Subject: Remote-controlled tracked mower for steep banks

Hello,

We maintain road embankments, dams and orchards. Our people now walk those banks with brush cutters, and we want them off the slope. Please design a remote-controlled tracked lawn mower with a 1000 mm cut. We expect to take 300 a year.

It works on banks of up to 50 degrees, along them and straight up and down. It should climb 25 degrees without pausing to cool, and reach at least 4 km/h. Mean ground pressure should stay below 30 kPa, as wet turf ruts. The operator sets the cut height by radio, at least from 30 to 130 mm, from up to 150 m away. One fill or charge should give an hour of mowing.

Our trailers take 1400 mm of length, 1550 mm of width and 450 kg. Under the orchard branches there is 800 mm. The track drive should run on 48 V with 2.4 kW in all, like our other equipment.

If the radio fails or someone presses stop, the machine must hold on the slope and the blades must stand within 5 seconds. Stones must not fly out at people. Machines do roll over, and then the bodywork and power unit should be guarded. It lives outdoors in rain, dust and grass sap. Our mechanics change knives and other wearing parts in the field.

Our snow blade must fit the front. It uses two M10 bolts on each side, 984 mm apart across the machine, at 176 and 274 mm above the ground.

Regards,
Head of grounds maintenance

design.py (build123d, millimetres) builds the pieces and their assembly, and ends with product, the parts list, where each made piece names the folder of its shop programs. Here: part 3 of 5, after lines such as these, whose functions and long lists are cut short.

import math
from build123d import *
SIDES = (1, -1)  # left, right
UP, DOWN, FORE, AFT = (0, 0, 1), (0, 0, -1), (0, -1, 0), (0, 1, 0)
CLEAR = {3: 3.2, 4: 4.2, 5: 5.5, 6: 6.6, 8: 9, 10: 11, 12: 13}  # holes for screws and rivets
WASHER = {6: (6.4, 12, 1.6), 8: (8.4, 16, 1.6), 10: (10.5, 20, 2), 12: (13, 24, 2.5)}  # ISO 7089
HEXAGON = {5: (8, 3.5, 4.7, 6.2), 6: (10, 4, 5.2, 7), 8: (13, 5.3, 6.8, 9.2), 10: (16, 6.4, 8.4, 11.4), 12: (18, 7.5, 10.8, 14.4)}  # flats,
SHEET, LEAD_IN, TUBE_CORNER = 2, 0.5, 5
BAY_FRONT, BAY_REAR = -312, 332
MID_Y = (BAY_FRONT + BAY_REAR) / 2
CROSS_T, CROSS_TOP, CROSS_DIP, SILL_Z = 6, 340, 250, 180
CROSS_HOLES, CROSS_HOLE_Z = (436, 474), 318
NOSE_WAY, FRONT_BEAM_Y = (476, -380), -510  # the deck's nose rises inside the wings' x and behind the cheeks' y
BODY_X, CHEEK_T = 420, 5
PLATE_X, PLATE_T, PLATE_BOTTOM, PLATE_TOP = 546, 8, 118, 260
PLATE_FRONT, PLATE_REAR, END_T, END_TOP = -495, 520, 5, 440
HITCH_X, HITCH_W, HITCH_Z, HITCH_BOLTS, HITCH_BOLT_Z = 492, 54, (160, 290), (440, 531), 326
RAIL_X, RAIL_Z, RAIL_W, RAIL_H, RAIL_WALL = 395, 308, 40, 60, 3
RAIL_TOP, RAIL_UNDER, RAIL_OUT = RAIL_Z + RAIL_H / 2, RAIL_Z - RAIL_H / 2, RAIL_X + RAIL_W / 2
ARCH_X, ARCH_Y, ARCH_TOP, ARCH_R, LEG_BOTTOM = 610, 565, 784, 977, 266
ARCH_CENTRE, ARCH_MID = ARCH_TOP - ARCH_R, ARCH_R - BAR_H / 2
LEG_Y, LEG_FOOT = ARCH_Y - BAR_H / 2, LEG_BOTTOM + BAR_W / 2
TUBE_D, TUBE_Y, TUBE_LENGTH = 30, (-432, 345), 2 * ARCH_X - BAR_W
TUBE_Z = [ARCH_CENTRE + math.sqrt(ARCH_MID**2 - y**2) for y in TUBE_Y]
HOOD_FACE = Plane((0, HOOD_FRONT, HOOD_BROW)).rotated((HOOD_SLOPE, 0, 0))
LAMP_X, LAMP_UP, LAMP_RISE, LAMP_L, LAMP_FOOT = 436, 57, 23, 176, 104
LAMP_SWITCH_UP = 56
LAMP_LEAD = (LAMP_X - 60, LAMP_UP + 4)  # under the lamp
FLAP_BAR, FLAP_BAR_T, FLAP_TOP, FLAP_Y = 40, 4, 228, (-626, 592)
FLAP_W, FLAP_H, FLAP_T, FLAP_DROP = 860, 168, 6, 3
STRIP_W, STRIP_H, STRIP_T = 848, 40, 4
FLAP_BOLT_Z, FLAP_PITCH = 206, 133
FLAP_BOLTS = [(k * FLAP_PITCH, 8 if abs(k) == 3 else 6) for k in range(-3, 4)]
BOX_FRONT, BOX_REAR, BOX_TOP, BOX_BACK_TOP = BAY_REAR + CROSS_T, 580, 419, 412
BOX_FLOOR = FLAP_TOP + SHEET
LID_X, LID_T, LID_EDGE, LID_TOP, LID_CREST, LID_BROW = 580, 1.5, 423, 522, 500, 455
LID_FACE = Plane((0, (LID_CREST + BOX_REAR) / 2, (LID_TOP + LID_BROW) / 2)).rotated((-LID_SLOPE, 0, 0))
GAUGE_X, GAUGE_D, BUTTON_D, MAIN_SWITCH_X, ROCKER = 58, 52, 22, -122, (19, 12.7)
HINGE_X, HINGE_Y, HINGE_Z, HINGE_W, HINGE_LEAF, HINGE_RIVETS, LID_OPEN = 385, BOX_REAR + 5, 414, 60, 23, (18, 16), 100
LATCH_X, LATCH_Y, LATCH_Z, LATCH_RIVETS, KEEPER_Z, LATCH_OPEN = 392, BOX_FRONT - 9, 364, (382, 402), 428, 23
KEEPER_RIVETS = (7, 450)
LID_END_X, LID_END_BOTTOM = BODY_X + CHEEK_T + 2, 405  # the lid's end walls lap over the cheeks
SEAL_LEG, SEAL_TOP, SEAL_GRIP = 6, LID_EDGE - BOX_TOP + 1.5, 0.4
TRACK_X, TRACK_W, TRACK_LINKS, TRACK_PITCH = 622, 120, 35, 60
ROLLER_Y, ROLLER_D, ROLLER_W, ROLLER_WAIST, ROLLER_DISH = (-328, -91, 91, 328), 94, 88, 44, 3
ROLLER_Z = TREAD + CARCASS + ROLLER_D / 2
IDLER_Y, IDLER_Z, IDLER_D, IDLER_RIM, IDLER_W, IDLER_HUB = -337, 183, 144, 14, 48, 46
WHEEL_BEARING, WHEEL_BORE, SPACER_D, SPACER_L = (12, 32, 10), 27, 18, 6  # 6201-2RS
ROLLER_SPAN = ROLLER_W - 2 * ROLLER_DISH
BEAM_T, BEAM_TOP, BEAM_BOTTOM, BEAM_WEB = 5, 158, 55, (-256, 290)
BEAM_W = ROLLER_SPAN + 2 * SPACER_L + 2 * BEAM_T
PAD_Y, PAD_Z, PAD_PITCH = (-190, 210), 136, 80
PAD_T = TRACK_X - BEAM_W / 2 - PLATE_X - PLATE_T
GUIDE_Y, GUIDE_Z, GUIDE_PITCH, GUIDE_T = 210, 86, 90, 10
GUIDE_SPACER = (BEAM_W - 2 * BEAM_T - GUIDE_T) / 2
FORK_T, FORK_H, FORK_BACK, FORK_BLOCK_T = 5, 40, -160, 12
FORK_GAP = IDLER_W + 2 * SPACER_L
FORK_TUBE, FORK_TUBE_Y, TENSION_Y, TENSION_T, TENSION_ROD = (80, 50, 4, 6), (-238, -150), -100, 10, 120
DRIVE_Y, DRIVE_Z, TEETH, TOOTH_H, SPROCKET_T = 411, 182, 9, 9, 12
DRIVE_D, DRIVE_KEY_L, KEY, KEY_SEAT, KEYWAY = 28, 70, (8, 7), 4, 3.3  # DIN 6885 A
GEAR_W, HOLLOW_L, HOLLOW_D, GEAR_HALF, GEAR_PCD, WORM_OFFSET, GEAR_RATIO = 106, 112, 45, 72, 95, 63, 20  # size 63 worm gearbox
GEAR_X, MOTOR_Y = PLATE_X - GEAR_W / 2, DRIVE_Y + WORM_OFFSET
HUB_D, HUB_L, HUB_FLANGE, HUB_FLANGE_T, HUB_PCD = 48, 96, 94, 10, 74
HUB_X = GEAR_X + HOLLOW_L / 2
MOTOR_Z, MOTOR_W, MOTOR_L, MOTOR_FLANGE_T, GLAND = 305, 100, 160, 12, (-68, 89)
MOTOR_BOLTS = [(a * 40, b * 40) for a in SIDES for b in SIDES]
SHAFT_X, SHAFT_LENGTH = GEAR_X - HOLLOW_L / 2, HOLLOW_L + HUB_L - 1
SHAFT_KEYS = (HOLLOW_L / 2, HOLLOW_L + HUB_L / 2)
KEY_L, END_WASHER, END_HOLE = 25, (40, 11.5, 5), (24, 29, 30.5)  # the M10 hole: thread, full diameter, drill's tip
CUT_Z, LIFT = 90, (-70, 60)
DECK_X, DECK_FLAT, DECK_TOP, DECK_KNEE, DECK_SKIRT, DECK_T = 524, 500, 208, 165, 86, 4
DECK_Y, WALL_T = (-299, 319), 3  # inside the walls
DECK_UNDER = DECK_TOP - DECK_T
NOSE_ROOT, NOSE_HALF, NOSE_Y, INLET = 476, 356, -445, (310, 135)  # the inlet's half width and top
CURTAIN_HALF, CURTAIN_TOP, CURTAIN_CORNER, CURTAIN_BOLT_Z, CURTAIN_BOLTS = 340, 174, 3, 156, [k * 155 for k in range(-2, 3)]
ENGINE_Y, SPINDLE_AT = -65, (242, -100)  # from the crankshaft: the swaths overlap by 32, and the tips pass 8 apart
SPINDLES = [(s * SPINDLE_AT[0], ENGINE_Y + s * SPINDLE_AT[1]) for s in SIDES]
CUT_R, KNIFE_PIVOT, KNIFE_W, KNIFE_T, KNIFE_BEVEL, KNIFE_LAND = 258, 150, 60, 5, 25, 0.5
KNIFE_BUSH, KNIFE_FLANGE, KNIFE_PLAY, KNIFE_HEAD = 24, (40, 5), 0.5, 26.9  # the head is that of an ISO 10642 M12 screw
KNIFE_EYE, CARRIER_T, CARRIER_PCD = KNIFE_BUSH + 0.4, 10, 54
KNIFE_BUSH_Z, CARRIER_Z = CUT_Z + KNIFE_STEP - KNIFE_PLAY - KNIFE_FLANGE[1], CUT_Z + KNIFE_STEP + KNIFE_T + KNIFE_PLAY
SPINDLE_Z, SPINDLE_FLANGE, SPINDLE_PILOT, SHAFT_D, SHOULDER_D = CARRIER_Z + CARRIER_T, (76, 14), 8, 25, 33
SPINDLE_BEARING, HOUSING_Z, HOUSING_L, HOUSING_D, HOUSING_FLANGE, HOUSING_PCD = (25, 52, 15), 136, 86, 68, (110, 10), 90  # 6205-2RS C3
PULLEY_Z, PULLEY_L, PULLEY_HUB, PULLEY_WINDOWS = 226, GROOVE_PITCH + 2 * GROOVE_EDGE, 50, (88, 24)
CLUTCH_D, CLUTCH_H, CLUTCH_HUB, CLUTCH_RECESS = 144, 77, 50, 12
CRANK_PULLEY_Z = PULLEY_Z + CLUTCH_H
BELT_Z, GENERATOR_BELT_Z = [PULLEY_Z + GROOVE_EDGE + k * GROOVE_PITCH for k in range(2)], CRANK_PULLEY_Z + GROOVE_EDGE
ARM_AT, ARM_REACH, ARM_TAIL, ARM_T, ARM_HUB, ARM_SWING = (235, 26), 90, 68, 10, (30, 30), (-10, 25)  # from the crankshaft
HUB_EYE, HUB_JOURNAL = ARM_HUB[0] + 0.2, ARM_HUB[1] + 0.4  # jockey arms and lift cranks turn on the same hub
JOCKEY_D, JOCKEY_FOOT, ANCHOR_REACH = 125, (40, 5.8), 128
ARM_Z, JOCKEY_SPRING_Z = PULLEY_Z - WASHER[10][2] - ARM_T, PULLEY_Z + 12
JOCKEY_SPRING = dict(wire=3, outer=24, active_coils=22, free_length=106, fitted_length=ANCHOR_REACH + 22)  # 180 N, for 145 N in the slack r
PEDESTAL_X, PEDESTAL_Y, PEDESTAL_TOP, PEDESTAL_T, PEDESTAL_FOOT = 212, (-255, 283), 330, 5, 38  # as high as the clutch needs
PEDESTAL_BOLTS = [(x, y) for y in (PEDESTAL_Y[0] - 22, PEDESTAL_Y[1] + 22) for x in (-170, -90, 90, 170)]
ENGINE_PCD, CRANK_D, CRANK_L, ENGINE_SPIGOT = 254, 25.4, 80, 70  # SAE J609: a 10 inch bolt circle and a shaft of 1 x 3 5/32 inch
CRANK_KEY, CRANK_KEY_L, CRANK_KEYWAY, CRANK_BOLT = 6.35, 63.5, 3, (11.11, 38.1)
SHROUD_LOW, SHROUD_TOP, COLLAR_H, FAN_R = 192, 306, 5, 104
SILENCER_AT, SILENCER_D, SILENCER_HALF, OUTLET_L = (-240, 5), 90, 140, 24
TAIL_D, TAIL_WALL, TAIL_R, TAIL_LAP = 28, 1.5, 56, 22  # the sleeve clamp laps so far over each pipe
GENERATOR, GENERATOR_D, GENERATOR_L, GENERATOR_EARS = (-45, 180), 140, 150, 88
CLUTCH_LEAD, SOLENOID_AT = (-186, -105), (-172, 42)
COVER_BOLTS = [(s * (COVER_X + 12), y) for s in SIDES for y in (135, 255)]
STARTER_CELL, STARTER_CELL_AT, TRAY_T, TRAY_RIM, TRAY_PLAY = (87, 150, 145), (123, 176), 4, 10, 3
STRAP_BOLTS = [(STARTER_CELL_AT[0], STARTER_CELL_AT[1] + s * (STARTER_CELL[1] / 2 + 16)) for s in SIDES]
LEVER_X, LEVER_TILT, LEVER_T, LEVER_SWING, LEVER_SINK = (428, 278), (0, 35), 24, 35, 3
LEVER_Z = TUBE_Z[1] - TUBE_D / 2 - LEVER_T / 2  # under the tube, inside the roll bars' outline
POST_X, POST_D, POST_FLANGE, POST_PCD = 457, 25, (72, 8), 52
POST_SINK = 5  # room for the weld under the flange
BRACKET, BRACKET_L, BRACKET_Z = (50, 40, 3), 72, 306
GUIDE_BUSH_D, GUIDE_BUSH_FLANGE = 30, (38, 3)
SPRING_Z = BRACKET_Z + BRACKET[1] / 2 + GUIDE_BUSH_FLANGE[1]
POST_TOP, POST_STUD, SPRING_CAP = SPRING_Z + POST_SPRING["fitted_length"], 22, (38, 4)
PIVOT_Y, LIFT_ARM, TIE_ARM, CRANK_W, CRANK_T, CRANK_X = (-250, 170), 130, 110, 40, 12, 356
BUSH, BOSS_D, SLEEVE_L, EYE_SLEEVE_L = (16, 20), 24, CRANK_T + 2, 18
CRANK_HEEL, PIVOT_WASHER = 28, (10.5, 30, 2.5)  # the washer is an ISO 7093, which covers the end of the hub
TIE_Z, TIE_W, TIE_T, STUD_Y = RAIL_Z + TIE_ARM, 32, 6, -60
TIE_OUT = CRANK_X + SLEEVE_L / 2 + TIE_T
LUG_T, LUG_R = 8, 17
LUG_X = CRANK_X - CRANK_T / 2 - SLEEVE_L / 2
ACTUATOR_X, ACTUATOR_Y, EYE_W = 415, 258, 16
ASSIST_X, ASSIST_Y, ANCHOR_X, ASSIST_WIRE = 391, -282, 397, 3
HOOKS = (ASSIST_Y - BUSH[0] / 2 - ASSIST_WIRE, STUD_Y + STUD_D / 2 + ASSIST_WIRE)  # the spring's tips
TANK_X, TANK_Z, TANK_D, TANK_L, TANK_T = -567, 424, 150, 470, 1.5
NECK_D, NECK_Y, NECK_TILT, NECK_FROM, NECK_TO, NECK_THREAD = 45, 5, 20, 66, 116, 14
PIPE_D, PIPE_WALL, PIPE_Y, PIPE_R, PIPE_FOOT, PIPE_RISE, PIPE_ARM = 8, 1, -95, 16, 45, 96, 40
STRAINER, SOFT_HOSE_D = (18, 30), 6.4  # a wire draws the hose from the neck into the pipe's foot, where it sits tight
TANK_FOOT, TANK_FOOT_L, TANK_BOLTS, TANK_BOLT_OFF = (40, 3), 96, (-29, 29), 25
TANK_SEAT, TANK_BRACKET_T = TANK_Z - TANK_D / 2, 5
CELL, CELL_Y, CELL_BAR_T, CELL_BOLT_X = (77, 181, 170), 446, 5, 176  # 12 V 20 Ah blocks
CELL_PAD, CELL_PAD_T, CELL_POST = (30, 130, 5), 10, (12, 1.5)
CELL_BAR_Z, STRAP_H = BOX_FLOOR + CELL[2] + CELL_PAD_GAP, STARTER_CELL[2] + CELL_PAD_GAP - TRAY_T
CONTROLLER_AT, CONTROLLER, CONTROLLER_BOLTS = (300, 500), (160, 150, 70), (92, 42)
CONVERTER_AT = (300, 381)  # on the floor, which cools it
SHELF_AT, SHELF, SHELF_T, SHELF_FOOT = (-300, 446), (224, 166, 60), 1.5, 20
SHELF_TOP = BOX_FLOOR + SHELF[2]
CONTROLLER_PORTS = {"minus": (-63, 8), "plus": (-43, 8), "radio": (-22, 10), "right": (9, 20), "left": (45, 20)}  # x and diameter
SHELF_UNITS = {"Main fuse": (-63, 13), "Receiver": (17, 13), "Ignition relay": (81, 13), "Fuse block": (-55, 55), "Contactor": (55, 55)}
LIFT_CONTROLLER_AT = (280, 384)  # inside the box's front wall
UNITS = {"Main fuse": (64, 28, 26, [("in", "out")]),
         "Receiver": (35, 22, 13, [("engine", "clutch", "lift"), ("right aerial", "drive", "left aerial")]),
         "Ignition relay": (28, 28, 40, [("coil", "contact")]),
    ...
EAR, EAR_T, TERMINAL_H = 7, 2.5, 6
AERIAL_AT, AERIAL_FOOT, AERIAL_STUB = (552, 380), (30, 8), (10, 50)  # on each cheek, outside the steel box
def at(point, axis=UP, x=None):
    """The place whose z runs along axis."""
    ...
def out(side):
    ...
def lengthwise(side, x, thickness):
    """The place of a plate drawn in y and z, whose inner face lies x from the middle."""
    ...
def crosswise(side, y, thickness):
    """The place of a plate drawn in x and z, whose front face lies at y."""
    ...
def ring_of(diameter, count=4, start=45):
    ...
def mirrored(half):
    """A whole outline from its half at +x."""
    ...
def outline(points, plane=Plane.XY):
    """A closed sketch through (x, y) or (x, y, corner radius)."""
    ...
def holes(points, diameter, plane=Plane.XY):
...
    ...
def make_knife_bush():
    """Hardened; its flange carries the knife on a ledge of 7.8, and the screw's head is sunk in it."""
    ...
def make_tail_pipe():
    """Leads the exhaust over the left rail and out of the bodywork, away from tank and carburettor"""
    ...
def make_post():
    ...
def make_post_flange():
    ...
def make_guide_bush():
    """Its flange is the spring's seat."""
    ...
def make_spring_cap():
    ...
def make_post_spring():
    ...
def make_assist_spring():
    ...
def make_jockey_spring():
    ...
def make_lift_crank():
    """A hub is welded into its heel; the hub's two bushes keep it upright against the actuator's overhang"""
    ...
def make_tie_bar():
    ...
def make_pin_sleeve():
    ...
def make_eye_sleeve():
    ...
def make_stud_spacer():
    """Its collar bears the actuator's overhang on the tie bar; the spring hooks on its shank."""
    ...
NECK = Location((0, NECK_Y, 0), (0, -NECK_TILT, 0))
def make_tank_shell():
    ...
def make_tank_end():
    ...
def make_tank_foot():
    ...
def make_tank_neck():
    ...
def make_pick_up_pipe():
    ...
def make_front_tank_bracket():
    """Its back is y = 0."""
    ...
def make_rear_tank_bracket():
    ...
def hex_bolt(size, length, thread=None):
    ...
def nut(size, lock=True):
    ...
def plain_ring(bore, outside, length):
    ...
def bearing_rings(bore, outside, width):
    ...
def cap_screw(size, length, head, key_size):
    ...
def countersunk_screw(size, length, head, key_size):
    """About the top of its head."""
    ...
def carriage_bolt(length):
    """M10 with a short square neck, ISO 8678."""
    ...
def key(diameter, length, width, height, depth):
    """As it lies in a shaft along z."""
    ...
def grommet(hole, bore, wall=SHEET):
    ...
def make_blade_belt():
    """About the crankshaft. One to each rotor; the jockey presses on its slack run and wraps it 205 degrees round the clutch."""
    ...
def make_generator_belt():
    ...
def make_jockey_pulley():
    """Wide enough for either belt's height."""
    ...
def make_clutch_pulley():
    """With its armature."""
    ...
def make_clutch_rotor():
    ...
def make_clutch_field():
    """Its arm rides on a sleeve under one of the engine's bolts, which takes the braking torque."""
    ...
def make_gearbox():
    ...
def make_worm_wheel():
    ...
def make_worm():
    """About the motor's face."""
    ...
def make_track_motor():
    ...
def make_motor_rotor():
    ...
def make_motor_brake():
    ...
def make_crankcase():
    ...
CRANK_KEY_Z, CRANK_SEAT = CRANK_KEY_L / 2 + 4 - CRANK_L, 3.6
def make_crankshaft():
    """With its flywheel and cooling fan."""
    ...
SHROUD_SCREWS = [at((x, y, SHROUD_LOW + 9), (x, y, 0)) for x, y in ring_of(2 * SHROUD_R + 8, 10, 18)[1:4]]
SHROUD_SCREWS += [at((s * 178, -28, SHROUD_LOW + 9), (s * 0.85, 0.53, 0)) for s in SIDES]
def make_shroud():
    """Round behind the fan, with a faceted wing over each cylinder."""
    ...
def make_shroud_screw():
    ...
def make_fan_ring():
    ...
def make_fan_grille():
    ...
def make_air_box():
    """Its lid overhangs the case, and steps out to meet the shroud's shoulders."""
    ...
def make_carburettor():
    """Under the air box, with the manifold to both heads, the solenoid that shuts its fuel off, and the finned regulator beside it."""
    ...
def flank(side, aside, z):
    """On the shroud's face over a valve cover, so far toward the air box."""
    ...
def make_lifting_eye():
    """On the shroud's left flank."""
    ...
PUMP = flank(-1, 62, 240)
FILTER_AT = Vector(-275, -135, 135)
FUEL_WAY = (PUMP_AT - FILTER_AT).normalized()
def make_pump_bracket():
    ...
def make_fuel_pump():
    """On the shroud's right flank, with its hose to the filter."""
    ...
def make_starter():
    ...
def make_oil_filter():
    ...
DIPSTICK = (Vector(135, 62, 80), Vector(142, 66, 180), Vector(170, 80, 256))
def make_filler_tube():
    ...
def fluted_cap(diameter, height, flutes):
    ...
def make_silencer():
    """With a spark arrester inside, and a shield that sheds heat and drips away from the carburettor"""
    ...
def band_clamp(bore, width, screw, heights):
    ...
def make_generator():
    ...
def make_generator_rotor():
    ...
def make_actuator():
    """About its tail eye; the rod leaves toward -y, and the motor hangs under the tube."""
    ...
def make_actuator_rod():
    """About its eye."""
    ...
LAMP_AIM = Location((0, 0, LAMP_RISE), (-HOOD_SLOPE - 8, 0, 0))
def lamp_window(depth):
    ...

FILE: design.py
def make_lamp():
    """On its two feet, which stand on z = 0."""
    half = LAMP_L / 2
    with BuildPart() as body:
        extrude(outline([(-20, -14, 2), (20, -14, 12), (20, 14, 12), (-20, 14, 2)], Plane.YZ), half - 6, both=True)
        add([block((6 - half, half - 6), (y, y + 2), sorted((s * 9, s * 15))) for s in SIDES for y in (-13, -8, -3, 2, 7)], mode=Mode.SUBTRACT)
        add([block((6 - half, half - 6), (11, 21), (z - 1, z + 1)) for z in (-6, -2, 2, 6)], mode=Mode.SUBTRACT)
        for s in SIDES:
            extrude(outline([(-22, -16, 5), (21, -16, 14), (21, 16, 14), (-22, 16, 5)], Plane.YZ.offset(s * (half - 3))), 3, both=True)
        add(lamp_window(4), mode=Mode.SUBTRACT)
        add([rod((x, -20, z), (x, -22, z), 4) for x in (-76, -25, 25, 76) for z in (-11.5, 11.5)])
        add([rod((s * half, y, z), (s * (half + 1.5), y, z), 4) for s in SIDES for y, z in ((-17, 10), (-17, -10), (16, 0))])
        add([block((s * half - 6, s * half + 6), (-23, -21), (z - 0.7, z + 0.7)) for s in SIDES for z in (-8, -4, 0, 4, 8)], mode=Mode.SUBTRACT)
    with BuildPart() as part:
        add(LAMP_AIM * body.part)
        for s in SIDES:
            add([block(sorted((s * half, s * (half + 2))), (-9, 9), (0, LAMP_RISE + 9)), block(sorted((s * half, s * (LAMP_FOOT + 10))), (-9, 9), (0, 2))])
            add(rod((s * half, 0, LAMP_RISE), (s * (half + 7), 0, LAMP_RISE), 10))
        extrude(holes([(s * LAMP_FOOT, 0) for s in SIDES], CLEAR[6]), 2, mode=Mode.SUBTRACT)
    return part.part


def make_lamp_lens():
    with BuildPart() as part:
        add(lamp_window(4))
        extrude(holes([(26 * (k - 2.5), 0) for k in range(6)], 15, Plane.XZ.offset(20)), -2, taper=45, mode=Mode.SUBTRACT)
    return part.part


def make_lever_case():
    """About the clamping screw, which is z; the saddle on its back keeps it from turning on the tube."""
    reach = math.tan(math.radians(LEVER_SWING))
    side = 6 / math.cos(math.radians(LEVER_SWING))
    with BuildPart() as part:
        extrude(outline(mirrored([(34, -42, 8), (45, -20, 15), (43, 8, 12), (18, 22, 40)])), LEVER_T / 2, both=True)
        chamfer(part.faces().sort_by(Axis.Z)[-1].edges(), 3)
        add([block((-30, 30), (y, y + 4), (LEVER_T / 2 - 1, LEVER_T / 2 + 1.5), 1.5) for y in (-20, -31)])
        extrude(outline(mirrored([(side, 0), (side + 30 * reach, 30)])), 1.55, both=True, mode=Mode.SUBTRACT)
        extrude(holes([(0, 0)], 24.4), 1.55, both=True, mode=Mode.SUBTRACT)
        extrude(holes([(0, 0)], 12), 2, both=True)
        add(block((-30, 30), (-13, 13), (-LEVER_T / 2 - 6, -LEVER_T / 2)))
        extrude(holes([(0, -(LEVER_T + TUBE_D) / 2)], TUBE_D, Plane.YZ), 30, both=True, mode=Mode.SUBTRACT)
        extrude(holes([(0, 0)], CLEAR[6]), LEVER_T, both=True, mode=Mode.SUBTRACT)
        extrude(holes([(0, 0)], 16, Plane.XY.offset(LEVER_T / 2 - LEVER_SINK)), LEVER_SINK, mode=Mode.SUBTRACT)
        add(rod((-42, -8, 0), (-52, -8, 0), 8))
    return part.part


def make_lever():
    with BuildPart() as part:
        extrude(holes([(0, 0)], 24), 1.5, both=True)
        add([block((-6, 6), (0, 34), (-1.5, 1.5)), block((-7, 7), (31, 62), (-5, 5)), rod((0, 64, -28), (0, 64, 28), 14)])
        extrude(holes([(0, 0)], 12.1), 2, both=True, mode=Mode.SUBTRACT)
        add([rod((0, 64, s * 16), (0, 64, s * 28), 9) for s in SIDES], mode=Mode.SUBTRACT)
    return part.part


def hinge_leaf(way, knuckles):
    with BuildPart() as part:
        add(block((-HINGE_W / 2, HINGE_W / 2), (-5, -3), sorted((way * 5.5, way * HINGE_LEAF))))
        for a, b in knuckles:
            add([rod((a, 0, 0), (b, 0, 0), 10), block((a, b), (-5, -3), sorted((0, way * 6)))])
        extrude(holes([(s * HINGE_RIVETS[0], way * HINGE_RIVETS[1]) for s in SIDES], CLEAR[4], Plane.XZ), 6, mode=Mode.SUBTRACT)
    return part.part

def make_hinge():
    """The fixed leaf, with the pin and the two lugs that stop the lid."""
    knuckles = ((-HINGE_W / 2, -14), (14, HINGE_W / 2))
    with BuildPart() as part:
        add([hinge_leaf(-1, knuckles), rod((-14, 0, 0), (14, 0, 0), 5)])
        add([block(x, (-3, 4), (0, 11)).rotate(Axis.X, -LID_OPEN) for x in knuckles])
    return part.part


def make_hinge_flap():
    with BuildPart() as part:
        add(hinge_leaf(1, ((-13.8, 13.8),)))
        add(rod((-14, 0, 0), (14, 0, 0), 5.1), mode=Mode.SUBTRACT)
    return part.part


def make_latch_base():
    """About the lever's pin."""
    wall = BOX_FRONT - LATCH_Y
    with BuildPart() as part:
        add([block((-15, 15), (wall - 2, wall), (-22, 48)), block((-15, -12.2), (-5, wall), (-8, 8)), block((12.2, 15), (-5, wall), (-8, 8)), rod((-13, 0, 0), (13, 0, 0), 4)])
        extrude(holes([(0, z - LATCH_Z) for z in LATCH_RIVETS], CLEAR[4], Plane.XZ), -wall, mode=Mode.SUBTRACT)
    return part.part


def make_latch_lever():
    claw = KEEPER_Z + 3 - LATCH_Z
    with BuildPart() as part:
        add([block((-12, 12), (-4, -1), (-20, claw + 3)), rod((-12, 0, 0), (12, 0, 0), 8)])
        extrude(outline([(-4, claw), (4, claw), (6.5, claw + 2), (6.5, claw + 3), (-4, claw + 3)], Plane.YZ), 12, both=True)
        add([rod((-12, 0, 0), (12, 0, 0), 4.1), block((-8, 8), (-5, 0), (34, claw - 6))], mode=Mode.SUBTRACT)
    return part.part


def make_keeper():
    with BuildPart() as part:
        extrude(outline(mirrored([(14, 0), (14, 33, 12)]), Plane.XZ), 2)
        add(block((-14, 14), (-10, 0), (0, 3)))
        extrude(holes([(s * KEEPER_RIVETS[0], KEEPER_RIVETS[1] - KEEPER_Z) for s in SIDES], CLEAR[4], Plane.XZ), 2, mode=Mode.SUBTRACT)
    return part.part


def make_lid_seal():
    """Its steel-cored legs grip the box's front edge; the lid sinks into its lip."""
    with BuildPart() as part:
        extrude(outline([(-2, -SEAL_LEG), (SEAL_GRIP, -SEAL_LEG), (0, 0), (SHEET, 0), (SHEET - SEAL_GRIP, -SEAL_LEG), (SHEET + 2, -SEAL_LEG), (SHEET + 2, SEAL_TOP, 2), (-2, SEAL_TOP, 2)], Plane.YZ), BODY_X - 1, both=True)
    return part.part


def make_gauge():
    r = GAUGE_D / 2
    with BuildPart() as part:
        revolve(outline([(0, -36), (r, -36), (r, 0), (r + 4, 0), (r + 4, 7, 3), (r - 2, 7), (r - 2, 3), (0, 3)], Plane.XZ), Axis.Z)
    return part.part


def make_stop_button():
    r = BUTTON_D / 2
    with BuildPart() as part:
        revolve(outline([(0, -45), (r, -45), (r, 0), (r + 3, 0), (r + 3, 10), (8, 10), (8, 20), (19, 20), (19, 31, 6), (0, 32)], Plane.XZ), Axis.Z)
    return part.part


def make_rocker():
    with BuildPart() as part:
        add([block((-ROCKER[0] / 2, ROCKER[0] / 2), (-ROCKER[1] / 2, ROCKER[1] / 2), (-11, 0)), block((-10.5, 10.5), (-7.5, 7.5), (0, 2)), block((-3.9, 3.9), (-2.4, 2.4), (-17, -11))])
        extrude(outline([(-8.3, 2), (8.3, 2), (8.3, 5), (-8.3, 3)], Plane.XZ), 5, both=True)
    return part.part


def make_fuel_cap():
    with BuildPart() as part:
        add([fluted_cap(64, 26, 6), rod((0, 0, 26), (0, 0, 28), 12)])
        extrude(holes([(0, 0)], NECK_D), NECK_THREAD, mode=Mode.SUBTRACT)
    return part.part


def make_fuel_filter():
    with BuildPart() as part:
        revolve(outline([(0, -34), (4, -34), (4, -20), (14, -20, 3), (15, 14), (17, 14), (17, 20, 2), (4, 20), (4, 34), (0, 34)], Plane.XZ), Axis.Z)
    return part.part


def make_strainer():
    """Its weight takes the soft hose to the tank's low end on a bank."""
    r, length = STRAINER[0] / 2, STRAINER[1]
    with BuildPart() as part:
        revolve(outline([(0, -length / 2), (r, -length / 2, 4), (r, length / 2 - 8, 4), (3, length / 2 - 8), (3, length / 2), (0, length / 2)], Plane.XZ), Axis.Z)
    return part.part


def battery(size):
    x, y, z = size[0] / 2, size[1] / 2, size[2]
    with BuildPart() as part:
        add(block((-x, x), (-y, y), (0, z), 4))
        chamfer(part.faces().sort_by(Axis.Z)[-1].edges(), 2)
        add([rod((s * (x - 16), 16 - y, z), (s * (x - 16), 16 - y, z + 6), 14) for s in SIDES])
    return part.part


def make_controller():
    x, y, z = CONTROLLER[0] / 2, CONTROLLER[1] / 2, CONTROLLER[2]
    with BuildPart() as part:
        add([block((-x - 22, x + 22), (-y, y), (0, 3), 5), block((-x, x), (-y, y), (0, z), 8), block((-30, 30), (-15, 45), (z, z + 10), 5), block((-x + 8, x - 8), (-y + 4, -y + 26), (z, z + 12))])
        add([rod((port, 15 - y, z), (port, 15 - y, z + 16), d) for port, d in CONTROLLER_PORTS.values()])
        add(Location((0, 15, z + 2)) * plain_ring(22, 54, 8), mode=Mode.SUBTRACT)
        extrude(holes([(a * CONTROLLER_BOLTS[0], b * CONTROLLER_BOLTS[1]) for a in SIDES for b in SIDES], CLEAR[5]), 3, mode=Mode.SUBTRACT)
    return part.part


def make_aerial():
    with BuildPart() as part:
        add([rod((0, 0, 0), (0, 0, AERIAL_FOOT[1]), AERIAL_FOOT[0]), rod((0, 0, -CHEEK_T), (0, 0, AERIAL_STUB[1]), 7), rod((0, 0, 0), (0, 0, AERIAL_STUB[1]), AERIAL_STUB[0])])
    return part.part


def terminals(name):
    """The tips of a unit's studs and keyed sockets, by what they carry."""
    length, width, height, rows = UNITS[name]
    return {what: (length * ((k + 0.5) / len(row) - 0.5), width * ((j + 0.5) / len(rows) - 0.5), height + TERMINAL_H) for j, row in enumerate(rows) for k, what in enumerate(row)}


def cased_unit(name, hole=4.6):
    """A case with two ears."""
    length, width, height, rows = UNITS[name]
    with BuildPart() as part:
        add([block((-length / 2, length / 2), (-width / 2, width / 2), (0, height), 3), block((-length / 2 - 2 * EAR, length / 2 + 2 * EAR), (-EAR, EAR), (0, EAR_T), 4)])
        add([rod((x, y, height), (x, y, z), min(10, 0.6 * width / len(rows))) for x, y, z in terminals(name).values()])
        extrude(holes([(s * (length / 2 + EAR), 0) for s in SIDES], hole), EAR_T, mode=Mode.SUBTRACT)
    return part.part


# Places that repeat; left comes before right, and front before rear


def beyond(place, distance, turned=False):
    """A place so far along another's z, and turned over for what bears from the other side."""
    return place * Location((0, 0, distance), (180 * turned, 0, 0))


ENDS = (-1, 1)
FLAPS = [at((0, y, FLAP_TOP), (0, e, 0), (-e, 0, 0)) for y, e in zip(FLAP_Y, ENDS)]
FLAP_SEATS = {m: [p * Location((x, FLAP_BOLT_Z - FLAP_TOP, FLAP_T + STRIP_T)) for p in FLAPS for x, size in FLAP_BOLTS if size == m] for m in (6, 8)}
FLAP_GRIP = FLAP_T + STRIP_T + FLAP_BAR_T
ROLLERS = [at((s * TRACK_X, y, ROLLER_Z), out(s)) for s in SIDES for y in ROLLER_Y]
IDLERS = [at((s * TRACK_X, IDLER_Y, IDLER_Z), out(s)) for s in SIDES]
WHEELS = [(p, ROLLER_SPAN / 2) for p in ROLLERS] + [(p, IDLER_W / 2) for p in IDLERS]
WHEEL_SEATS = [beyond(p, k * half, k > 0) for p, half in WHEELS for k in SIDES]
AXLES = [(p, half + SPACER_L + BEAM_T) for p, half in WHEELS]
GUIDE_AXLES = [at((s * TRACK_X, e * GUIDE_Y + k * GUIDE_PITCH / 2, GUIDE_Z), out(s)) for s in SIDES for e in ENDS for k in ENDS]
PAD_SEATS = [at((s * PLATE_X, y + k * PAD_PITCH / 2, PAD_Z), out(-s)) for s in SIDES for y in PAD_Y for k in ENDS]
DRIVES = [at((0, DRIVE_Y, DRIVE_Z), out(s), AFT) for s in SIDES]
MOTORS = [Location((s * GEAR_X, MOTOR_Y, MOTOR_Z)) for s in SIDES]
ROTORS = [Location((x, y, 0), (0, 0, turn)) for (x, y), turn in zip(SPINDLES, (0, 90))]
KNIVES = [p * Rot(0, 0, turn) * Pos(KNIFE_PIVOT, 0, CUT_Z) for p in ROTORS for turn in (0, 180)]
SPINDLE_SEATS = [Pos(x, y, z) for x, y in SPINDLES for z in (HOUSING_Z, HOUSING_Z + HOUSING_L - SPINDLE_BEARING[2])]
ENGINE, CLUTCH, CRANK_END = Pos(0, ENGINE_Y, PEDESTAL_TOP), Pos(0, ENGINE_Y, PULLEY_Z), at((0, ENGINE_Y, PULLEY_Z + CLUTCH_RECESS), DOWN)
ENGINE_SEATS = [beyond(ENGINE * Pos(x, y), -PEDESTAL_T, True) for x, y in ring_of(ENGINE_PCD)]
OUTLET = ENGINE * Pos(SILENCER_HALF + OUTLET_L, *SILENCER_AT)
SHAFT_ENDS = [beyond(p, x, turned) for p in DRIVES for x, turned in ((SHAFT_X, True), (HUB_X + HUB_L, False))] + [beyond(p, PULLEY_Z + PULLEY_L) for p in ROTORS]
GENERATOR_SEATS = [Pos(GENERATOR[0] + s * GENERATOR_EARS, GENERATOR[1], PEDESTAL_TOP + 16) for s in SIDES]
ARM_TOPS = [beyond(p, DECK_TOP + JOCKEY_FOOT[1] + HUB_JOURNAL) for p in ARMS]
ARM_PEGS = [p * Pos(ARM_TAIL, 0, ARM_Z + ARM_T) for p in ARMS]
JOCKEY_HOOKS = [[p * Pos(ARM_TAIL, ANCHOR_REACH / 2 + e * JOCKEY_SPRING["fitted_length"] / 2, JOCKEY_SPRING_Z) for e in ENDS] for p in ARMS]
CURTAIN = crosswise(1, NOSE_Y - WALL_T - FLAP_T, FLAP_T)
CURTAIN_SEATS = [CURTAIN * Pos(x, CURTAIN_BOLT_Z, FLAP_T + STRIP_T) for x in CURTAIN_BOLTS]
HITCH_SEATS = [at((s * x, PLATE_FRONT, HITCH_BOLT_Z), FORE) for s in SIDES for x in HITCH_BOLTS]
POST_SEATS = [Pos(s * POST_X + x, MID_Y + y, DECK_TOP + POST_FLANGE[1]) for s in SIDES for x, y in ring_of(POST_PCD)]
PIVOTS = [at((s * CRANK_X, y, RAIL_Z), out(s)) for s in SIDES for y in PIVOT_Y]
TIE_PINS = [at((s * CRANK_X, y, TIE_Z), out(s)) for s in SIDES for y in PIVOT_Y]
LIFT_PINS = [at((s * CRANK_X, y + LIFT_ARM, RAIL_Z), out(s)) for s in SIDES for y in PIVOT_Y]
STUDS = [at((s * CRANK_X, STUD_Y, TIE_Z), out(s)) for s in SIDES]
EYES = [at((s * ACTUATOR_X, y, TIE_Z), out(s)) for y in (STUD_Y, ACTUATOR_Y) for s in SIDES]
ANCHORS = [at((s * ANCHOR_X, ASSIST_Y, TIE_Z), out(-s)) for s in SIDES]
JOURNAL = HUB_JOURNAL / 2
HUBS = [beyond(p, ARM_Z) for p in ARMS] + [beyond(p, -ARM_HUB[1] / 2) for p in PIVOTS]
TANK = Pos(TANK_X, MID_Y, TANK_Z)
TANK_SEATS = [at((TANK_X + x, MID_Y + e * (TANK_L / 2 + TANK_BOLT_OFF), TANK_SEAT - TANK_BRACKET_T), DOWN) for e in ENDS for x in TANK_BOLTS]
BRACKET_SEATS = [at((-x, MID_Y + e * (BAY_REAR - MID_Y - TANK_BRACKET_T), CROSS_HOLE_Z), (0, -e, 0)) for e in ENDS for x in CROSS_HOLES]
LAMPS = [Location(HOOD_FACE) * Pos(s * LAMP_X, LAMP_UP) for s in SIDES]
LAMP_SEATS = [p * Pos(k * LAMP_FOOT, 0, 2) for p in LAMPS for k in SIDES]
LEVERS = [at((x, TUBE_Y[1], LEVER_Z), DOWN, (1, 0, 0)) for x in LEVER_X]
FLOOR_SEATS = [Pos(x, y, BOX_FLOOR + foot) for (x, y), foot in zip(FLOOR_HOLES, 4 * [3] + 4 * [SHELF_T] + 2 * [EAR_T])]
CELL_PADS = [at((s * CELL[0], CELL_Y, CELL_BAR_Z - CELL_PAD_T), UP, AFT) for s in SIDES] + [Pos(*STARTER_CELL_AT, PEDESTAL_TOP + TRAY_T + STRAP_H - CELL_PAD_T)]
ON_SHELF = Pos(*SHELF_AT, SHELF_TOP)
ON_LID = Location(LID_FACE)
FILTER = ENGINE * at(FILTER_AT, FUEL_WAY)
STRAINER_AT = TANK * at((0, NECK_Y, TANK_T + (STRAINER[0] - TANK_D) / 2), FORE)
AERIALS = [at((s * (BODY_X + CHEEK_T), *AERIAL_AT), out(s)) for s in SIDES]
WALL_SEATS = [at((x, BOX_FRONT, z), FORE) for x, z in WALL_HOLES]
UNIT_PLACES = {name: ON_SHELF * Pos(*where) for name, where in SHELF_UNITS.items()} | {
    "Converter": Pos(*CONVERTER_AT, BOX_FLOOR), "Starter solenoid": Location((*SOLENOID_AT, PEDESTAL_TOP), (0, 0, 90)),
    "Lift controller": at((LIFT_CONTROLLER_AT[0], BOX_FRONT + SHEET, LIFT_CONTROLLER_AT[1]), AFT, out(1))}


def copies(name, *numbers):
    return [f"{name}-{n}" for n in numbers]


def share(name, i, count=1):
    """The copies of a piece that belong to the i-th side, end or wheel, which has count of them."""
    return copies(name, *range(i * count + 1, (i + 1) * count + 1))


def put(names, way, travel=40):
    return {"put": names, "from": list(way), "travel": travel}


def moves(names, *path):
    return {"put": names, "path": [list(move) for move in path]}


def first(*names):
    return {"put": list(names)}


def group(name, steps, way, travel):
    return [{"group": name, "steps": steps}, put(["@" + name], way, travel)]


def point(place, z=0):
    return [round(v, 3) for v in beyond(place, z).position]


def axis(place):
    return [round(v, 6) for v in place.z_axis.direction]


def thread(d, pitch, start, end, male=False):
    return {"male": male, "d": d, "pitch": pitch, "from": list(start), "to": list(end)}


if __name__ == "__main__":
    bolt = {size: hex_bolt(*size) for size in ((5, 8), (5, 12), (6, 16), (6, 20), (6, 25), (6, 60), (8, 16), (8, 20), (8, 25), (8, 30), (8, 200),
                                               (10, 25), (10, 30), (10, 40), (10, 45), (10, 60), (10, 65), (10, 100), (10, 120), (12, 25), (12, 100), (12, 140))}
    lock = {size: nut(size) for size in HEXAGON}
    washer = {size: plain_ring(*sizes) for size, sizes in WASHER.items()}
    wheel_inner, wheel_outer = bearing_rings(*WHEEL_BEARING)
    spindle_inner, spindle_outer = bearing_rings(*SPINDLE_BEARING)
    end_washer, eye_sleeve, pin_sleeve = make_end_washer(), make_eye_sleeve(), make_pin_sleeve()

    def each(piece, places):
        return [place * piece for place in places]

    def both(piece, place):
        return [place(s) * piece for s in SIDES]

    assembly = Compound(children=[
        crosswise(1, BAY_REAR, CROSS_T) * make_cross_plate(),  # Cross plate-1
        *both(make_cross_wing(), lambda s: crosswise(s, BAY_FRONT - CROSS_T, CROSS_T)),  # Cross wing
        Pos(0, FRONT_BEAM_Y, RAIL_Z) * make_front_beam(),  # Front beam-1
        *both(make_side_rail(), lambda s: Pos(s * RAIL_X, MID_Y, RAIL_Z)),  # Side rail
        *both(make_track_plate(), lambda s: lengthwise(s, PLATE_X, PLATE_T)),  # Track plate
        lengthwise(1, BODY_X, CHEEK_T) * make_exhaust_cheek(),  # Exhaust cheek-1
        lengthwise(-1, BODY_X, CHEEK_T) * make_front_cheek(),  # Front cheek-1
        *both(make_rear_cheek(), lambda s: lengthwise(s, BODY_X, CHEEK_T)),  # Rear cheek
        *both(make_front_end_plate(), lambda s: crosswise(s, PLATE_FRONT, END_T)),  # Front end plate
        *both(make_rear_end_plate(), lambda s: crosswise(s, PLATE_REAR - END_T, END_T)),  # Rear end plate
        *both(make_hitch_plate(), lambda s: crosswise(s, PLATE_FRONT - END_T, END_T)),  # Hitch plate
        *each(bolt[8, 16], HITCH_SEATS),  # Hitch bolt
        *each(lock[8], [beyond(p, -END_T, True) for p in HITCH_SEATS]),  # Hitch nut
        *both(make_post_bracket(), lambda s: at((s * RAIL_OUT, MID_Y, BRACKET_Z), UP, out(s))),  # Post bracket
        *each(make_pivot_boss(), [beyond(p, -JOURNAL) for p in PIVOTS]),  # Pivot boss
        *each(make_rail_lug(), [Pos(0, y, TIE_Z) * lengthwise(s, x, LUG_T) for s in SIDES for x, y in ((ANCHOR_X + EYE_SLEEVE_L / 2, ASSIST_Y), (ACTUATOR_X - EYE_SLEEVE_L / 2 - LUG_T, ACTUATOR_Y))]),  # Rail lug
        *both(make_arch(), lambda s: Pos(s * ARCH_X, 0, ARCH_CENTRE)),  # Arch
        *both(make_leg_a(), lambda s: at((s * ARCH_X, -s * LEG_Y, LEG_FOOT), UP, out(s))),  # Leg A
        *both(make_leg_b(), lambda s: at((s * ARCH_X, s * LEG_Y, LEG_FOOT), UP, out(s))),  # Leg B
        *each(make_leg_return(), [at((s * ARCH_X, e * LEG_Y, LEG_FOOT), UP, out(s)) for s in SIDES for e in ENDS]),  # Leg return
        *each(make_bumper(), [at((s * ARCH_X, e * ARCH_Y, 0), out(e), (0, e, 0)) for s in SIDES for e in ENDS]),  # Bumper
        Pos(0, TUBE_Y[0], TUBE_Z[0]) * make_front_tube(),  # Front tube-1
        Pos(0, TUBE_Y[1], TUBE_Z[1]) * make_rear_tube(),  # Rear tube-1
        Location() * make_hood(),  # Hood-1
        Location() * make_front_panel(),  # Front panel-1
        Location() * make_rear_box(),  # Rear box-1
        *each(make_flap_bar(), [at((0, y, FLAP_TOP), UP, (-e, 0, 0)) for y, e in zip(FLAP_Y, ENDS)]),  # Flap bar
        *each(make_flap(), FLAPS),  # Flap
        *each(make_clamp_strip(), [beyond(p, FLAP_T) for p in FLAPS]),  # Clamp strip
        *each(bolt[6, 25], FLAP_SEATS[6]),  # Flap bolt
        *each(lock[6], [beyond(p, -FLAP_GRIP, True) for p in FLAP_SEATS[6]]),  # Flap nut
        *each(washer[8], FLAP_SEATS[8]),  # Flap end washer
        *each(bolt[8, 30], [beyond(p, WASHER[8][2]) for p in FLAP_SEATS[8]]),  # Flap end bolt
        *each(lock[8], [beyond(p, -FLAP_GRIP, True) for p in FLAP_SEATS[8]]),  # Flap end nut

        *both(make_track_beam(), lambda s: Pos(s * TRACK_X, 0, 0)),  # Track beam
        *each(make_beam_pad(), [Pos(0, y, PAD_Z) * lengthwise(s, PLATE_X + PLATE_T, PAD_T) for s in SIDES for y in PAD_Y]),  # Beam pad
        *each(washer[12], PAD_SEATS),  # Beam washer
        *each(bolt[12, 25], [beyond(p, WASHER[12][2]) for p in PAD_SEATS]),  # Beam bolt
        *both(make_fork_tube(), lambda s: Pos(s * TRACK_X, sum(FORK_TUBE_Y) / 2, IDLER_Z)),  # Fork tube
        *both(make_tension_lug(), lambda s: Pos(s * TRACK_X, 0, IDLER_Z) * crosswise(1, TENSION_Y, TENSION_T)),  # Tension lug
        *each(make_fork_leg(), [Pos(s * TRACK_X, IDLER_Y, IDLER_Z) * lengthwise(k, FORK_GAP / 2, FORK_T) for s in SIDES for k in SIDES]),  # Fork leg
        *both(make_fork_block(), lambda s: Pos(s * TRACK_X, 0, IDLER_Z) * crosswise(1, FORK_BACK - FORK_BLOCK_T, FORK_BLOCK_T)),  # Fork block
        *both(rod((0, 0, 0), (0, 0, -TENSION_ROD), 12), lambda s: at((s * TRACK_X, FORK_BACK - FORK_BLOCK_T + TENSION_ROD, IDLER_Z), AFT)),  # Tension rod
        *each(nut(12, False), [at((s * TRACK_X, y, IDLER_Z), way) for s in SIDES for y, way in ((FORK_BACK, AFT), (TENSION_Y, FORE), (TENSION_Y + TENSION_T, AFT))]),  # Tension nut
        *each(make_roller(), ROLLERS),  # Roller
        *each(make_idler(), IDLERS),  # Idler
        *each(wheel_outer, WHEEL_SEATS),  # Wheel bearing outer
        *each(wheel_inner, WHEEL_SEATS),  # Wheel bearing inner
        *each(make_roller_sleeve(), [beyond(p, WHEEL_BEARING[2] - ROLLER_SPAN / 2) for p in ROLLERS]),  # Roller sleeve
        *each(make_idler_sleeve(), [beyond(p, WHEEL_BEARING[2] - IDLER_W / 2) for p in IDLERS]),  # Idler sleeve
        *each(make_wheel_spacer(), [beyond(p, -SPACER_L) for p in WHEEL_SEATS]),  # Wheel spacer
        *each(washer[12], [beyond(p, half) for p, half in AXLES]),  # Axle washer
        *each(bolt[12, 140], [beyond(p, half + WASHER[12][2]) for p, half in AXLES[:len(ROLLERS)]]),  # Roller bolt
        *each(bolt[12, 100], [beyond(p, half + WASHER[12][2]) for p, half in AXLES[len(ROLLERS):]]),  # Idler bolt
        *each(lock[12], [beyond(p, -half, True) for p, half in AXLES]),  # Axle nut
        *each(make_track_guide(), [Pos(0, e * GUIDE_Y, GUIDE_Z) * lengthwise(s, TRACK_X - GUIDE_T / 2, GUIDE_T) for s in SIDES for e in ENDS]),  # Track guide
        *each(make_guide_spacer(), [beyond(p, k * GUIDE_T / 2, k < 0) for p in GUIDE_AXLES for k in SIDES] + [beyond(p, DECK_TOP) for p in SPRING_PEGS] + ENGINE_SEATS[3:]),  # Guide spacer
        *each(bolt[10, 120], [beyond(p, -BEAM_W / 2, True) for p in GUIDE_AXLES]),  # Guide bolt
        *each(washer[10], [beyond(p, BEAM_W / 2) for p in GUIDE_AXLES]),  # Guide washer
        *each(lock[10], [beyond(p, BEAM_W / 2 + WASHER[10][2]) for p in GUIDE_AXLES]),  # Guide nut
        *both(make_track(), lambda s: Location(Plane.YZ.offset(s * TRACK_X))),  # Track

        *both(make_gearbox(), lambda s: Pos(s * GEAR_X, DRIVE_Y, DRIVE_Z)),  # Worm gearbox
        *each(make_worm_wheel(), [beyond(p, GEAR_X) for p in DRIVES]),  # Worm wheel
        *each(make_worm(), MOTORS),  # Worm
        *each(make_track_motor(), MOTORS),  # Track motor
        *each(make_motor_rotor(), MOTORS),  # Motor rotor
        *each(make_motor_brake(), [beyond(p, MOTOR_L) for p in MOTORS]),  # Motor brake
        *each(cap_screw(8, 20, 13, 6), [p * Pos(x, y, MOTOR_FLANGE_T - 2) for p in MOTORS for x, y in MOTOR_BOLTS]),  # Motor bolt
        *each(bolt[8, 20], [p * Pos(x, y, PLATE_X + PLATE_T) for p in DRIVES for x, y in ring_of(GEAR_PCD)]),  # Gearbox bolt
        *each(make_drive_shaft(), [beyond(p, SHAFT_X) for p in DRIVES]),  # Drive shaft
        *each(key(DRIVE_D, DRIVE_KEY_L, *KEY, KEY_SEAT), [beyond(p, SHAFT_X + z) for p in DRIVES for z in SHAFT_KEYS]),  # Drive key
        *each(make_sprocket_hub(), [beyond(p, HUB_X) for p in DRIVES]),  # Sprocket hub
        *each(make_sprocket(), [beyond(p, TRACK_X - SPROCKET_T / 2) for p in DRIVES]),  # Sprocket
        *each(bolt[8, 20], [beyond(p * Pos(x, y), TRACK_X - SPROCKET_T / 2, True) for p in DRIVES for x, y in ring_of(HUB_PCD)]),  # Sprocket bolt
        *each(end_washer, SHAFT_ENDS + [CRANK_END] + ARM_TOPS),  # End washer
        *each(bolt[10, 25], [beyond(p, END_WASHER[2]) for p in SHAFT_ENDS]),  # End bolt

        Location() * make_deck(),  # Deck-1
        crosswise(1, DECK_Y[1], WALL_T) * make_deck_wall(),  # Deck wall-1
        Location() * make_nose_wall(),  # Nose wall-1
        CURTAIN * make_curtain(),  # Curtain-1
        beyond(CURTAIN, FLAP_T) * make_curtain_strip(),  # Curtain strip-1
        *each(bolt[6, 25], CURTAIN_SEATS),  # Curtain bolt
        *each(lock[6], [beyond(p, -STRIP_T - FLAP_T - WALL_T, True) for p in CURTAIN_SEATS]),  # Curtain nut
        *each(make_deck_lug(), [Pos(0, y + LIFT_ARM, RAIL_Z) * lengthwise(s, LUG_X - LUG_T / 2, LUG_T) for s in SIDES for y in PIVOT_Y]),  # Deck lug
        *each(make_spindle_housing(), [Pos(x, y, HOUSING_Z + HOUSING_L / 2) for x, y in SPINDLES]),  # Spindle housing
        *each(bolt[8, 16], [Pos(x + u, y + v, DECK_TOP) for x, y in SPINDLES for u, v in ring_of(HOUSING_PCD)]),  # Housing bolt
        *each(spindle_outer, SPINDLE_SEATS),  # Spindle bearing outer
        *each(spindle_inner, SPINDLE_SEATS),  # Spindle bearing inner

        *each(make_spindle(), [beyond(p, SPINDLE_Z) for p in ROTORS]),  # Spindle
        *each(make_bearing_spacer(), [beyond(p, HOUSING_Z + SPINDLE_BEARING[2]) for p in ROTORS]),  # Bearing spacer
        *each(make_pulley_spacer(), [beyond(p, HOUSING_Z + HOUSING_L) for p in ROTORS]),  # Pulley spacer
        *each(key(SHAFT_D, KEY_L, *KEY, KEY_SEAT), [beyond(p, SPINDLE_Z + SPINDLE_KEY) for p in ROTORS]),  # Shaft key
        *each(make_spindle_pulley(), [beyond(p, PULLEY_Z + i * PULLEY_L, i) for i, p in enumerate(ROTORS)]),  # Spindle pulley
        *each(make_carrier(), [beyond(p, CARRIER_Z) for p in ROTORS]),  # Knife carrier
        *each(bolt[10, 25], [beyond(p * Pos(x, y), CARRIER_Z, True) for p in ROTORS for x, y in ring_of(CARRIER_PCD)]),  # Carrier bolt
        *each(make_knife(), KNIVES),  # Knife
        *each(make_knife_bush(), [beyond(p, KNIFE_BUSH_Z - CUT_Z) for p in KNIVES]),  # Knife bush
        *each(countersunk_screw(12, 40, KNIFE_HEAD, 8), [beyond(p, KNIFE_BUSH_Z - CUT_Z, True) for p in KNIVES]),  # Knife bolt
        *each(lock[12], [beyond(p, SPINDLE_Z - CUT_Z) for p in KNIVES]),  # Knife nut
        *each(make_jockey_post(), [beyond(p, DECK_TOP) for p in ARMS]),  # Jockey post
        *each(bolt[10, 60], [beyond(p, DECK_UNDER, True) for p in ARMS]),  # Arm bolt
        *each(make_jockey_arm(), [beyond(p, ARM_Z) for p in ARMS]),  # Jockey arm
        *each(make_arm_hub(), HUBS),  # Arm hub
        *each(make_jockey_pulley(), [beyond(p, PULLEY_Z) for p in JOCKEYS]),  # Jockey pulley
        *each(plain_ring(10.2, 20, PULLEY_L), [beyond(p, PULLEY_Z) for p in JOCKEYS]),  # Jockey race
        *each(washer[10], [beyond(p, z) for p in JOCKEYS for z in (ARM_Z + ARM_T, PULLEY_Z + PULLEY_L)]),  # Jockey washer
        *each(washer[10], [beyond(p, EYE_SLEEVE_L) for p in ARM_PEGS] + [beyond(p, DECK_TOP + GUIDE_SPACER) for p in SPRING_PEGS]),  # Peg washer
        *each(bolt[10, 60], [beyond(p, PULLEY_Z + PULLEY_L + WASHER[10][2]) for p in JOCKEYS]),  # Jockey bolt
        *each(bolt[10, 30], [beyond(p, EYE_SLEEVE_L + WASHER[10][2]) for p in ARM_PEGS]),  # Peg bolt
        *each(bolt[10, 65], [beyond(p, DECK_UNDER, True) for p in SPRING_PEGS]),  # Anchor bolt
        *each(lock[10], [beyond(p, END_WASHER[2]) for p in ARM_TOPS] + [beyond(p, DECK_TOP + GUIDE_SPACER + WASHER[10][2]) for p in SPRING_PEGS]),  # Jockey nut
        *each(make_jockey_spring(), [near * Rot(-90, 0, 0) for near, _ in JOCKEY_HOOKS]),  # Jockey spring
        *each(make_blade_belt(), [beyond(p, z) for p, z in zip(HALVES, BELT_Z)]),  # Blade belt
        Pos(0, 0, GENERATOR_BELT_Z) * make_generator_belt(),  # Generator belt-1
        Location() * make_pedestal(),  # Pedestal-1
        *each(bolt[8, 20], [at((x, y, DECK_UNDER), DOWN) for x, y in PEDESTAL_BOLTS]),  # Pedestal bolt
        *each(lock[8], [Pos(x, y, DECK_TOP + PEDESTAL_T) for x, y in PEDESTAL_BOLTS]),  # Pedestal nut
        *each(make_belt_guard(), GUARDS),  # Belt guard
        *each(bolt[6, 16], GUARD_SEATS),  # Guard bolt
        *each(lock[6], [beyond(p, -SHEET - DECK_T, True) for p in GUARD_SEATS]),  # Guard nut

        ENGINE * make_crankcase(),  # Engine crankcase-1
        ENGINE * make_crankshaft(),  # Crankshaft-1
        ENGINE * make_shroud(),  # Engine shroud-1
        *each(make_shroud_screw(), [ENGINE * p for p in SHROUD_SCREWS]),  # Shroud screw
        beyond(ENGINE, SHROUD_TOP + COLLAR_H) * make_fan_ring(),  # Fan ring-1
        beyond(ENGINE, SHROUD_TOP + COLLAR_H) * make_fan_grille(),  # Fan grille-1
        ENGINE * make_air_box(),  # Air box-1
        ENGINE * make_carburettor(),  # Carburettor-1
        ENGINE * make_fuel_pump(),  # Fuel pump-1
        ENGINE * PUMP * make_pump_bracket(),  # Pump bracket-1
        ENGINE * flank(1, 58, SHROUD_LOW + 8) * make_lifting_eye(),  # Lifting eye-1
        ENGINE * make_starter(),  # Starter motor-1
        ENGINE * at((126, 0, 135), out(1)) * make_oil_filter(),  # Oil filter-1
        ENGINE * make_filler_tube(),  # Filler tube-1
        ENGINE * at(DIPSTICK[2], DIPSTICK[2] - DIPSTICK[1]) * fluted_cap(46, 18, 12),  # Dipstick-1
        ENGINE * make_silencer(),  # Silencer-1
        OUTLET * make_tail_pipe(),  # Tail pipe-1
        OUTLET * at((-TAIL_LAP, 0, 0), out(1), DOWN) * band_clamp(TAIL_D, 2 * TAIL_LAP, 10, (TAIL_LAP / 2, 1.5 * TAIL_LAP)),  # Exhaust clamp-1
        *each(bolt[10, 25], ENGINE_SEATS[:3]),  # Engine bolt
        beyond(ENGINE_SEATS[3], GUIDE_SPACER) * bolt[10, 65],  # Stay bolt-1
        Pos(0, ENGINE_Y, CRANK_PULLEY_Z) * make_crank_pulley(),  # Crank pulley-1
        CLUTCH * make_clutch_field(),  # Clutch field-1
        CLUTCH * make_clutch_rotor(),  # Clutch rotor-1
        CLUTCH * make_clutch_pulley(),  # Clutch pulley-1
        Pos(*CLUTCH_LEAD, PEDESTAL_TOP) * grommet(10, 6, PEDESTAL_T),  # Clutch grommet-1
        beyond(ENGINE, CRANK_KEY_Z) * key(CRANK_D, CRANK_KEY_L, CRANK_KEY, CRANK_KEY, CRANK_SEAT),  # Crank key-1
        beyond(CRANK_END, END_WASHER[2]) * hex_bolt(10, *CRANK_BOLT[::-1]),  # Crank bolt-1
        UNIT_PLACES["Starter solenoid"] * cased_unit("Starter solenoid", CLEAR[5]),  # Starter solenoid-1
        *each(bolt[5, 8], [Pos(x, y, PEDESTAL_TOP + EAR_T) for x, y in SOLENOID_BOLTS]),  # Solenoid bolt
        Pos(*GENERATOR, PEDESTAL_TOP) * make_generator(),  # Generator-1
        Pos(*GENERATOR, PEDESTAL_TOP) * make_generator_rotor(),  # Generator rotor-1
        *each(washer[10], GENERATOR_SEATS),  # Generator washer
        *each(carriage_bolt(40), [beyond(p, -16 - PEDESTAL_T, True) for p in GENERATOR_SEATS]),  # Generator bolt
        *each(lock[10], [beyond(p, WASHER[10][2]) for p in GENERATOR_SEATS]),  # Generator nut
        Pos(*STARTER_CELL_AT, PEDESTAL_TOP) * battery(STARTER_CELL),  # Starter battery-1
        Pos(*STARTER_CELL_AT, PEDESTAL_TOP) * make_starter_tray(),  # Starter tray-1
        Pos(*STARTER_CELL_AT, PEDESTAL_TOP + TRAY_T) * make_battery_strap(),  # Battery strap-1
        Pos(0, 0, PEDESTAL_TOP) * make_generator_cover(),  # Generator cover-1
        *each(bolt[5, 8], [Pos(x, y, PEDESTAL_TOP + SHEET) for x, y in COVER_BOLTS]),  # Cover bolt
        *each(bolt[5, 12], [Pos(x, y, PEDESTAL_TOP + TRAY_T + SHEET) for x, y in STRAP_BOLTS]),  # Strap bolt

        *both(make_post(), lambda s: Pos(s * POST_X, MID_Y, DECK_TOP + POST_SINK)),  # Post
        *both(make_post_flange(), lambda s: Pos(s * POST_X, MID_Y, DECK_TOP)),  # Post flange
        *each(bolt[6, 20], POST_SEATS),  # Post bolt
        *each(lock[6], [beyond(p, -POST_FLANGE[1] - DECK_T, True) for p in POST_SEATS]),  # Post nut
        *both(make_guide_bush(), lambda s: Pos(s * POST_X, MID_Y, SPRING_Z - GUIDE_BUSH_FLANGE[1])),  # Guide bush
        *both(make_post_spring(), lambda s: Pos(s * POST_X, MID_Y, SPRING_Z)),  # Post spring
        *both(make_spring_cap(), lambda s: Pos(s * POST_X, MID_Y, POST_TOP)),  # Spring cap
        *both(lock[12], lambda s: Pos(s * POST_X, MID_Y, POST_TOP + SPRING_CAP[1])),  # Spring nut
        *each(make_lift_crank(), [Pos(0, y, RAIL_Z) * lengthwise(s, CRANK_X - CRANK_T / 2, CRANK_T) for s in SIDES for y in PIVOT_Y]),  # Lift crank
        *each(plain_ring(*BUSH, CRANK_T), [beyond(p, -CRANK_T / 2) for p in TIE_PINS] + [beyond(p, z) for p in HUBS for z in (0, ARM_HUB[1] - CRANK_T)]),  # Crank bush
        *each(plain_ring(*PIVOT_WASHER), [beyond(p, -JOURNAL, True) for p in PIVOTS]),  # Pivot washer
        *each(bolt[10, 100], [beyond(p, -JOURNAL - PIVOT_WASHER[2], True) for p in PIVOTS]),  # Pivot bolt
        *each(lock[10], [beyond(p, RAIL_OUT + 5 - CRANK_X) for p in PIVOTS]),  # Pivot nut
        *each(pin_sleeve, [beyond(p, -CRANK_T / 2, True) for p in LIFT_PINS] + [beyond(p, -SLEEVE_L / 2) for p in TIE_PINS + STUDS]),  # Pin sleeve
        *each(bolt[10, 30], [beyond(p, -CRANK_T / 2 - SLEEVE_L - WASHER[10][2], True) for p in LIFT_PINS]),  # Pin bolt
        *each(bolt[10, 40], [beyond(p, TIE_OUT - CRANK_X) for p in TIE_PINS]),  # Tie bolt
        *each(washer[10], [beyond(p, -CRANK_T / 2 - SLEEVE_L, True) for p in LIFT_PINS]),  # Pin washer
        *each(lock[10], [beyond(p, CRANK_X - TIE_OUT, True) for p in TIE_PINS + STUDS]),  # Tie nut
        *each(make_tie_bar(), [Pos(s * CRANK_X, 0, TIE_Z) * lengthwise(k * s, SLEEVE_L / 2, TIE_T) for s in SIDES for k in SIDES]),  # Tie bar
        *each(make_stud_spacer(), [beyond(p, TIE_OUT - CRANK_X) for p in STUDS]),  # Stud spacer
        *each(eye_sleeve, [beyond(p, -EYE_SLEEVE_L / 2) for p in EYES + ANCHORS] + ARM_PEGS),  # Eye sleeve
        *each(washer[10], [beyond(p, EYE_SLEEVE_L / 2) for p in EYES + ANCHORS]),  # Eye washer
        *each(bolt[10, 100], [beyond(p, EYE_SLEEVE_L / 2 + WASHER[10][2]) for p in EYES[:2]]),  # Stud bolt
        *each(bolt[10, 45], [beyond(p, EYE_SLEEVE_L / 2 + WASHER[10][2]) for p in EYES[2:] + ANCHORS]),  # Lug bolt
        *each(lock[10], [beyond(p, -EYE_SLEEVE_L / 2 - LUG_T, True) for p in EYES[2:] + ANCHORS]),  # Lug nut
        *both(make_actuator(), lambda s: Pos(s * ACTUATOR_X, ACTUATOR_Y, TIE_Z)),  # Lift actuator
        *both(make_actuator_rod(), lambda s: Pos(s * ACTUATOR_X, STUD_Y, TIE_Z)),  # Actuator rod
        *both(make_assist_spring(), lambda s: at((s * ASSIST_X, HOOKS[0], TIE_Z), AFT, UP)),  # Assist spring

        TANK * make_tank_shell(),  # Tank shell-1
        *each(make_tank_end(), [TANK * at((0, e * TANK_L / 2, 0), (0, -e, 0)) for e in ENDS]),  # Tank end
        *each(make_tank_foot(), [at((TANK_X, MID_Y + e * TANK_L / 2, TANK_SEAT), UP, out(e)) for e in ENDS]),  # Tank foot
        beyond(TANK * NECK, NECK_FROM) * make_tank_neck(),  # Tank neck-1
        beyond(TANK * NECK, NECK_TO - NECK_THREAD) * make_fuel_cap(),  # Fuel cap-1
        TANK * Pos(0, PIPE_Y) * make_pick_up_pipe(),  # Pick-up pipe-1
        TANK * at((PIPE_ARM - 12, PIPE_Y, PIPE_RISE), out(1), DOWN) * band_clamp(PIPE_D, 8, 6, (4,)),  # Hose clamp-1
        STRAINER_AT * make_strainer(),  # Strainer-1
        FILTER * make_fuel_filter(),  # Fuel filter-1
        Pos(0, BAY_FRONT) * make_front_tank_bracket(),  # Front tank bracket-1
        Pos(0, BAY_REAR) * make_rear_tank_bracket(),  # Rear tank bracket-1
        *each(bolt[8, 25], BRACKET_SEATS),  # Bracket bolt
        *each(bolt[8, 20], TANK_SEATS),  # Tank bolt
        *each(lock[8], [beyond(p, -TANK_BRACKET_T - CROSS_T, True) for p in BRACKET_SEATS] + [beyond(p, -TANK_BRACKET_T - TANK_FOOT[1], True) for p in TANK_SEATS]),  # Tank nut

        *each(make_lamp(), LAMPS),  # Lamp
        *each(make_lamp_lens(), [p * LAMP_AIM for p in LAMPS]),  # Lamp lens
        *each(bolt[6, 16], [beyond(p, -2 - SHEET, True) for p in LAMP_SEATS]),  # Lamp bolt
        *each(lock[6], LAMP_SEATS),  # Lamp nut
        *both(grommet(10, 6), lambda s: Location(HOOD_FACE) * Pos(s * LAMP_LEAD[0], LAMP_LEAD[1])),  # Lamp grommet
        *each(make_rocker(), [Location(HOOD_FACE) * Pos(0, LAMP_SWITCH_UP), ON_LID * Pos(MAIN_SWITCH_X, 0)]),  # Rocker switch
        *each(make_lever_case(), LEVERS),  # Lever case
        *each(make_lever(), [p * Rot(0, 0, -tilt) for p, tilt in zip(LEVERS, LEVER_TILT)]),  # Hand lever
        *each(bolt[6, 60], [beyond(p, -LEVER_T / 2 - TUBE_D, True) for p in LEVERS]),  # Lever bolt
        *each(lock[6], [beyond(p, LEVER_T / 2 - LEVER_SINK) for p in LEVERS]),  # Lever nut

        Location() * make_lid(),  # Lid-1
        *both(make_lid_end(), lambda s: lengthwise(s, LID_END_X, LID_T)),  # Lid end
        Pos(0, BOX_FRONT, BOX_TOP) * make_lid_seal(),  # Lid seal-1
        *both(make_hinge(), lambda s: Pos(s * HINGE_X, HINGE_Y, HINGE_Z)),  # Hinge
        *both(make_hinge_flap(), lambda s: Pos(s * HINGE_X, HINGE_Y, HINGE_Z)),  # Hinge flap
        *both(make_latch_base(), lambda s: Pos(s * LATCH_X, LATCH_Y, LATCH_Z)),  # Latch base
